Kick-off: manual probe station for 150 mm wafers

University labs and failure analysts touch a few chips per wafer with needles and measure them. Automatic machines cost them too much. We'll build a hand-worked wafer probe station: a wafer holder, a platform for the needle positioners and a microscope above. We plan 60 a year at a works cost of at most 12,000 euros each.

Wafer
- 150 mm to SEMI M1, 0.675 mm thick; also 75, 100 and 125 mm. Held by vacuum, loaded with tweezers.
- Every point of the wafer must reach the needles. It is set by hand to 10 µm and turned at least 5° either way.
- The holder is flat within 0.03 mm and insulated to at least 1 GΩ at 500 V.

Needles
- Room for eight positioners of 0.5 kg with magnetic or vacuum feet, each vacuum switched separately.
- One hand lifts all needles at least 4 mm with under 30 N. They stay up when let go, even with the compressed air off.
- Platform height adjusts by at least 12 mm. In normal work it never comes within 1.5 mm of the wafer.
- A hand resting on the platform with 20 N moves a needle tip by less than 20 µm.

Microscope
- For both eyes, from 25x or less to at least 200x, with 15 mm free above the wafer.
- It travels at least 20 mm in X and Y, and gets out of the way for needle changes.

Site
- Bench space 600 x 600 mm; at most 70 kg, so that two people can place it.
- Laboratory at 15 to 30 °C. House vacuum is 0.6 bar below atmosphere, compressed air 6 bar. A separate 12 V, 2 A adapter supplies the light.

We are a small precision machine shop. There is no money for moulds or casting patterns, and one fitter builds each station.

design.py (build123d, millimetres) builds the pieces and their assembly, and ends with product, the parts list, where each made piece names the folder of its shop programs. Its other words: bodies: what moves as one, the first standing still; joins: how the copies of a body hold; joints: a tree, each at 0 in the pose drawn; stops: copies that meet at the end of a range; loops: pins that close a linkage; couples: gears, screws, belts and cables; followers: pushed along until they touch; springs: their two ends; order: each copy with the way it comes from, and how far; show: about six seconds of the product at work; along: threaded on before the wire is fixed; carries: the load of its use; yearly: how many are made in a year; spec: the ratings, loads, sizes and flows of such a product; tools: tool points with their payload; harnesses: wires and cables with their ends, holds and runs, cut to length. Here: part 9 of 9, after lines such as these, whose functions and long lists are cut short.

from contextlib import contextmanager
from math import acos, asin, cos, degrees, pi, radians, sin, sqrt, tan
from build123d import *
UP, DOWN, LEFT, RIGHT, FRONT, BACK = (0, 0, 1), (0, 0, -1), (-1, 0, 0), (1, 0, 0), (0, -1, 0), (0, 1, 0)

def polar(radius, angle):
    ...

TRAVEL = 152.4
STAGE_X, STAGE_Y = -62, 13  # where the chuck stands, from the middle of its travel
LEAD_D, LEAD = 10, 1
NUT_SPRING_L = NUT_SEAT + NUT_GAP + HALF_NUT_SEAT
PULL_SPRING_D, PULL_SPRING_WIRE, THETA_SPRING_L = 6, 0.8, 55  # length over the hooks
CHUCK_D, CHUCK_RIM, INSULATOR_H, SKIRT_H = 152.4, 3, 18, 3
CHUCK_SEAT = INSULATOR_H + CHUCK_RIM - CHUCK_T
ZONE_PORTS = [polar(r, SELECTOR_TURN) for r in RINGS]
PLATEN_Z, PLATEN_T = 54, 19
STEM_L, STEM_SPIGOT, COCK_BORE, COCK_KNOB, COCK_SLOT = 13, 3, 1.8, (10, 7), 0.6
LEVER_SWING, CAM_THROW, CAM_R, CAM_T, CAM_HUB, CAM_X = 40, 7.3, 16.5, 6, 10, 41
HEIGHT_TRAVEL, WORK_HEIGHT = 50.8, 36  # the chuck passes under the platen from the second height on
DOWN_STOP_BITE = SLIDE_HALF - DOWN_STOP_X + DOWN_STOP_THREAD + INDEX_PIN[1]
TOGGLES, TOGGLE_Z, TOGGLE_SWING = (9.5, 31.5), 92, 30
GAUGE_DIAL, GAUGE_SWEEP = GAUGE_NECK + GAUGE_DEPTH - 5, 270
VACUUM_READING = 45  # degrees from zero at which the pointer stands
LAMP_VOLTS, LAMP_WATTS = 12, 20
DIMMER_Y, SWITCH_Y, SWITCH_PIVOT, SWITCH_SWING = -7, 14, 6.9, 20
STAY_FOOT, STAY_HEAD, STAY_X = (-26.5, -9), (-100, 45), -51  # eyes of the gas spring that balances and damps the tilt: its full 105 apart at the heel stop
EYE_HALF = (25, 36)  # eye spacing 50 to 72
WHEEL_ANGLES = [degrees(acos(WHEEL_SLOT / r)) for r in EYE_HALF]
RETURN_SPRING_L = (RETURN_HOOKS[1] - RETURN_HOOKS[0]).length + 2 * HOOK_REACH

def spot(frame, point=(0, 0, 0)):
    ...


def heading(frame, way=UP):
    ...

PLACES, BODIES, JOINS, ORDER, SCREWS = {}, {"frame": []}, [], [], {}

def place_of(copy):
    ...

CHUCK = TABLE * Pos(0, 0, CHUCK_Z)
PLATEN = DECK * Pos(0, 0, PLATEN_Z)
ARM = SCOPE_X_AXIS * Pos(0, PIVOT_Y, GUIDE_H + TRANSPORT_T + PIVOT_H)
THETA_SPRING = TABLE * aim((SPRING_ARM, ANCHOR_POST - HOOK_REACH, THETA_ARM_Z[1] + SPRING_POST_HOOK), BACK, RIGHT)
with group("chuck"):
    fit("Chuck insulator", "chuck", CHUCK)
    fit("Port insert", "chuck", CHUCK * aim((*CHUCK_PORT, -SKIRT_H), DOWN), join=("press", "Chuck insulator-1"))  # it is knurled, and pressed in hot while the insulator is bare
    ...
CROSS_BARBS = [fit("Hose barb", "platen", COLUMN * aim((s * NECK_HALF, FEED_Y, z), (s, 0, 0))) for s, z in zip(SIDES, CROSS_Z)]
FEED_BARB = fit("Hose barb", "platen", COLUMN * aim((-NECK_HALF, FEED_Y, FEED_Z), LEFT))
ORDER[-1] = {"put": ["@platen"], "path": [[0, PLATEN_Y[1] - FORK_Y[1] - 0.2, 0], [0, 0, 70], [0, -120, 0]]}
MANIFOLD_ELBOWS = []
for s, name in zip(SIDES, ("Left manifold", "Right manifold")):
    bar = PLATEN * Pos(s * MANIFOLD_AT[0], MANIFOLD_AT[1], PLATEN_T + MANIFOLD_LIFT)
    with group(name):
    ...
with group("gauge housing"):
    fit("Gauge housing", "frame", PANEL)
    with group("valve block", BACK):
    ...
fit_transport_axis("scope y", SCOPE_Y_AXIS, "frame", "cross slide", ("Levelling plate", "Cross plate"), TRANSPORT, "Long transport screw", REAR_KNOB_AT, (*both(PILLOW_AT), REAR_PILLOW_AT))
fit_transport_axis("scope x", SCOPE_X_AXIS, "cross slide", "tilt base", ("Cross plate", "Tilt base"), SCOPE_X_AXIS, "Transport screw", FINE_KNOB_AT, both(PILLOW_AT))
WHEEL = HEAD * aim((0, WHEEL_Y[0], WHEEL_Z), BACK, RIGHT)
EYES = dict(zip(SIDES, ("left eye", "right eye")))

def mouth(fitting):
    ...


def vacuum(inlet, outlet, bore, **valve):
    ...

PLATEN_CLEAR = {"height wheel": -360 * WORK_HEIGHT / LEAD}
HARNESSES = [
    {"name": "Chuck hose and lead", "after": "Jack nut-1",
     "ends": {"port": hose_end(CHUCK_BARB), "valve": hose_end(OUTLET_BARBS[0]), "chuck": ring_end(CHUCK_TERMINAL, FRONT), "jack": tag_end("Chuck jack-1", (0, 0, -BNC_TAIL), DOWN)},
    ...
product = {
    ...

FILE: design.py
    "loops": [{"between": ["stay tube", "arm"], "at": spot(ARM, (STAY_X, *STAY_HEAD)), "axis": list(RIGHT)},
              *[{"type": "slot", "between": ["spacing wheel", body], "at": spot(WHEEL, (s * EYE_HALF[0], 0, 2)), "axis": heading(WHEEL), "along": heading(WHEEL, (*polar(1, WHEEL_ANGLES[0] + 90), 0))}
                for s, body in EYES.items()]],
    "springs": [{"copy": "Theta spring-1", "from": ["y table", spot(THETA_SPRING)], "to": ["chuck", spot(THETA_SPRING, (0, 0, THETA_SPRING_L))]},
                *[{"copy": copy, "from": [body, spot(place_of(copy))], "to": [other, spot(place_of(copy), (0, 0, length))]}
                  for copy, body, other, length in (("Backlash spring-1", "x carriage", "x half nut", NUT_SPRING_L), ("Backlash spring-2", "y table", "y half nut", NUT_SPRING_L),
                                                    ("Return spring-1", "frame", "cross slide", RETURN_SPRING_L), ("Return spring-2", "cross slide", "tilt base", RETURN_SPRING_L))]],
    "tools": [{"on": "Chuck top-1", "at": spot(CHUCK, (0, 0, INSULATOR_H + CHUCK_RIM)), "payload_kg": 1},
              {"on": "Platen-1", "at": spot(PLATEN, (180, 30, PLATEN_T)), "payload_kg": 5}],  # ten positioners
    "carries": [{"on": ["Platen-1"], "newtons": 50}, {"on": ["Chuck top-1"], "newtons": 10}],
    "harnesses": HARNESSES,
    "order": ORDER,
    "show": [
        {"move": {**PLATEN_CLEAR, "lever lock": 180, "chuck vacuum": TOGGLE_SWING, "manifold vacuum": TOGGLE_SWING, "lamp switch": SWITCH_SWING,
                  "vacuum reading": VACUUM_READING - 0.6 * GAUGE_SWEEP, "air reading": 0.5 * GAUGE_SWEEP}, "seconds": 1},
        {"light": True, "seconds": 0.2},
        {"move": {"down stop": -DOWN_STOP_BITE, "lever": LEVER_SWING, "turret": 180}, "seconds": 0.8},
        {"move": {"x knob": 360 * STAGE_X / LEAD, "y knob": 360 * 80 / LEAD}, "seconds": 1},
        {"move": {"y knob": 360 * STAGE_Y / LEAD, "theta knob": 3600, "focus knob": 135, "cock 3": 180, "cock 8": 180}, "seconds": 1},
        {"move": {"lever": 0, "scope x knob": 4800, "scope y knob": 2400, "fine focus": -1080, "changer": 90}, "seconds": 0.7},
        {"move": {"lever": LEVER_SWING, "scope x knob": 0, "scope y knob": 0}, "seconds": 0.5},
        {"move": {"x knob": -360 * 115 / LEAD, "turret": 270}, "seconds": 0.8},
        {"move": {"lever": 0}, "seconds": 0.5},
    ],
    "spec": {
        "grams": 50000,
        "wafer": 150, "mbar": 400, "volts": LAMP_VOLTS, "watts": LAMP_WATTS, "range_c": [15, 30],
        "mates": [["Chuck top-1", "wafer chuck 150", spot(CHUCK, (0, 0, INSULATOR_H + CHUCK_RIM)), list(UP)]],
        "size": [534, None, 482],
        "work": [{"drive": "lever", "by": "hand", "out": "platen lift", "travel": 5, "newtons": 200},
                 *[{"drive": f"{axis} knob", "by": "finger", "out": f"{axis} axis", "travel": TRAVEL, "newtons": 20} for axis in "xy"],
                 {"drive": "height wheel", "by": "hand", "out": "platen height", "travel": HEIGHT_TRAVEL, "newtons": 200}],
        "flows": [vacuum(mouth(CHUCK_BARB), spot(CHUCK, (*ZONE_PORTS[-1], CHUCK_SEAT + 5)), 0.6, open={"zone selector": 0}, shut={"zone selector": 180}),
                  vacuum(mouth(VALVE_INLET), mouth(GAUGE_BARB), 1.5),
                  vacuum(mouth(FEED_BARB), mouth(CROSS_BARBS[1]), 1.5),
                  vacuum(mouth(MANIFOLD_ELBOWS[0]), spot(place_of("Hose stem-5"), (0, 0, 1 - STEM_L)), 1, open={"cock 5": 180}, shut={"cock 5": 0})],
    },
}
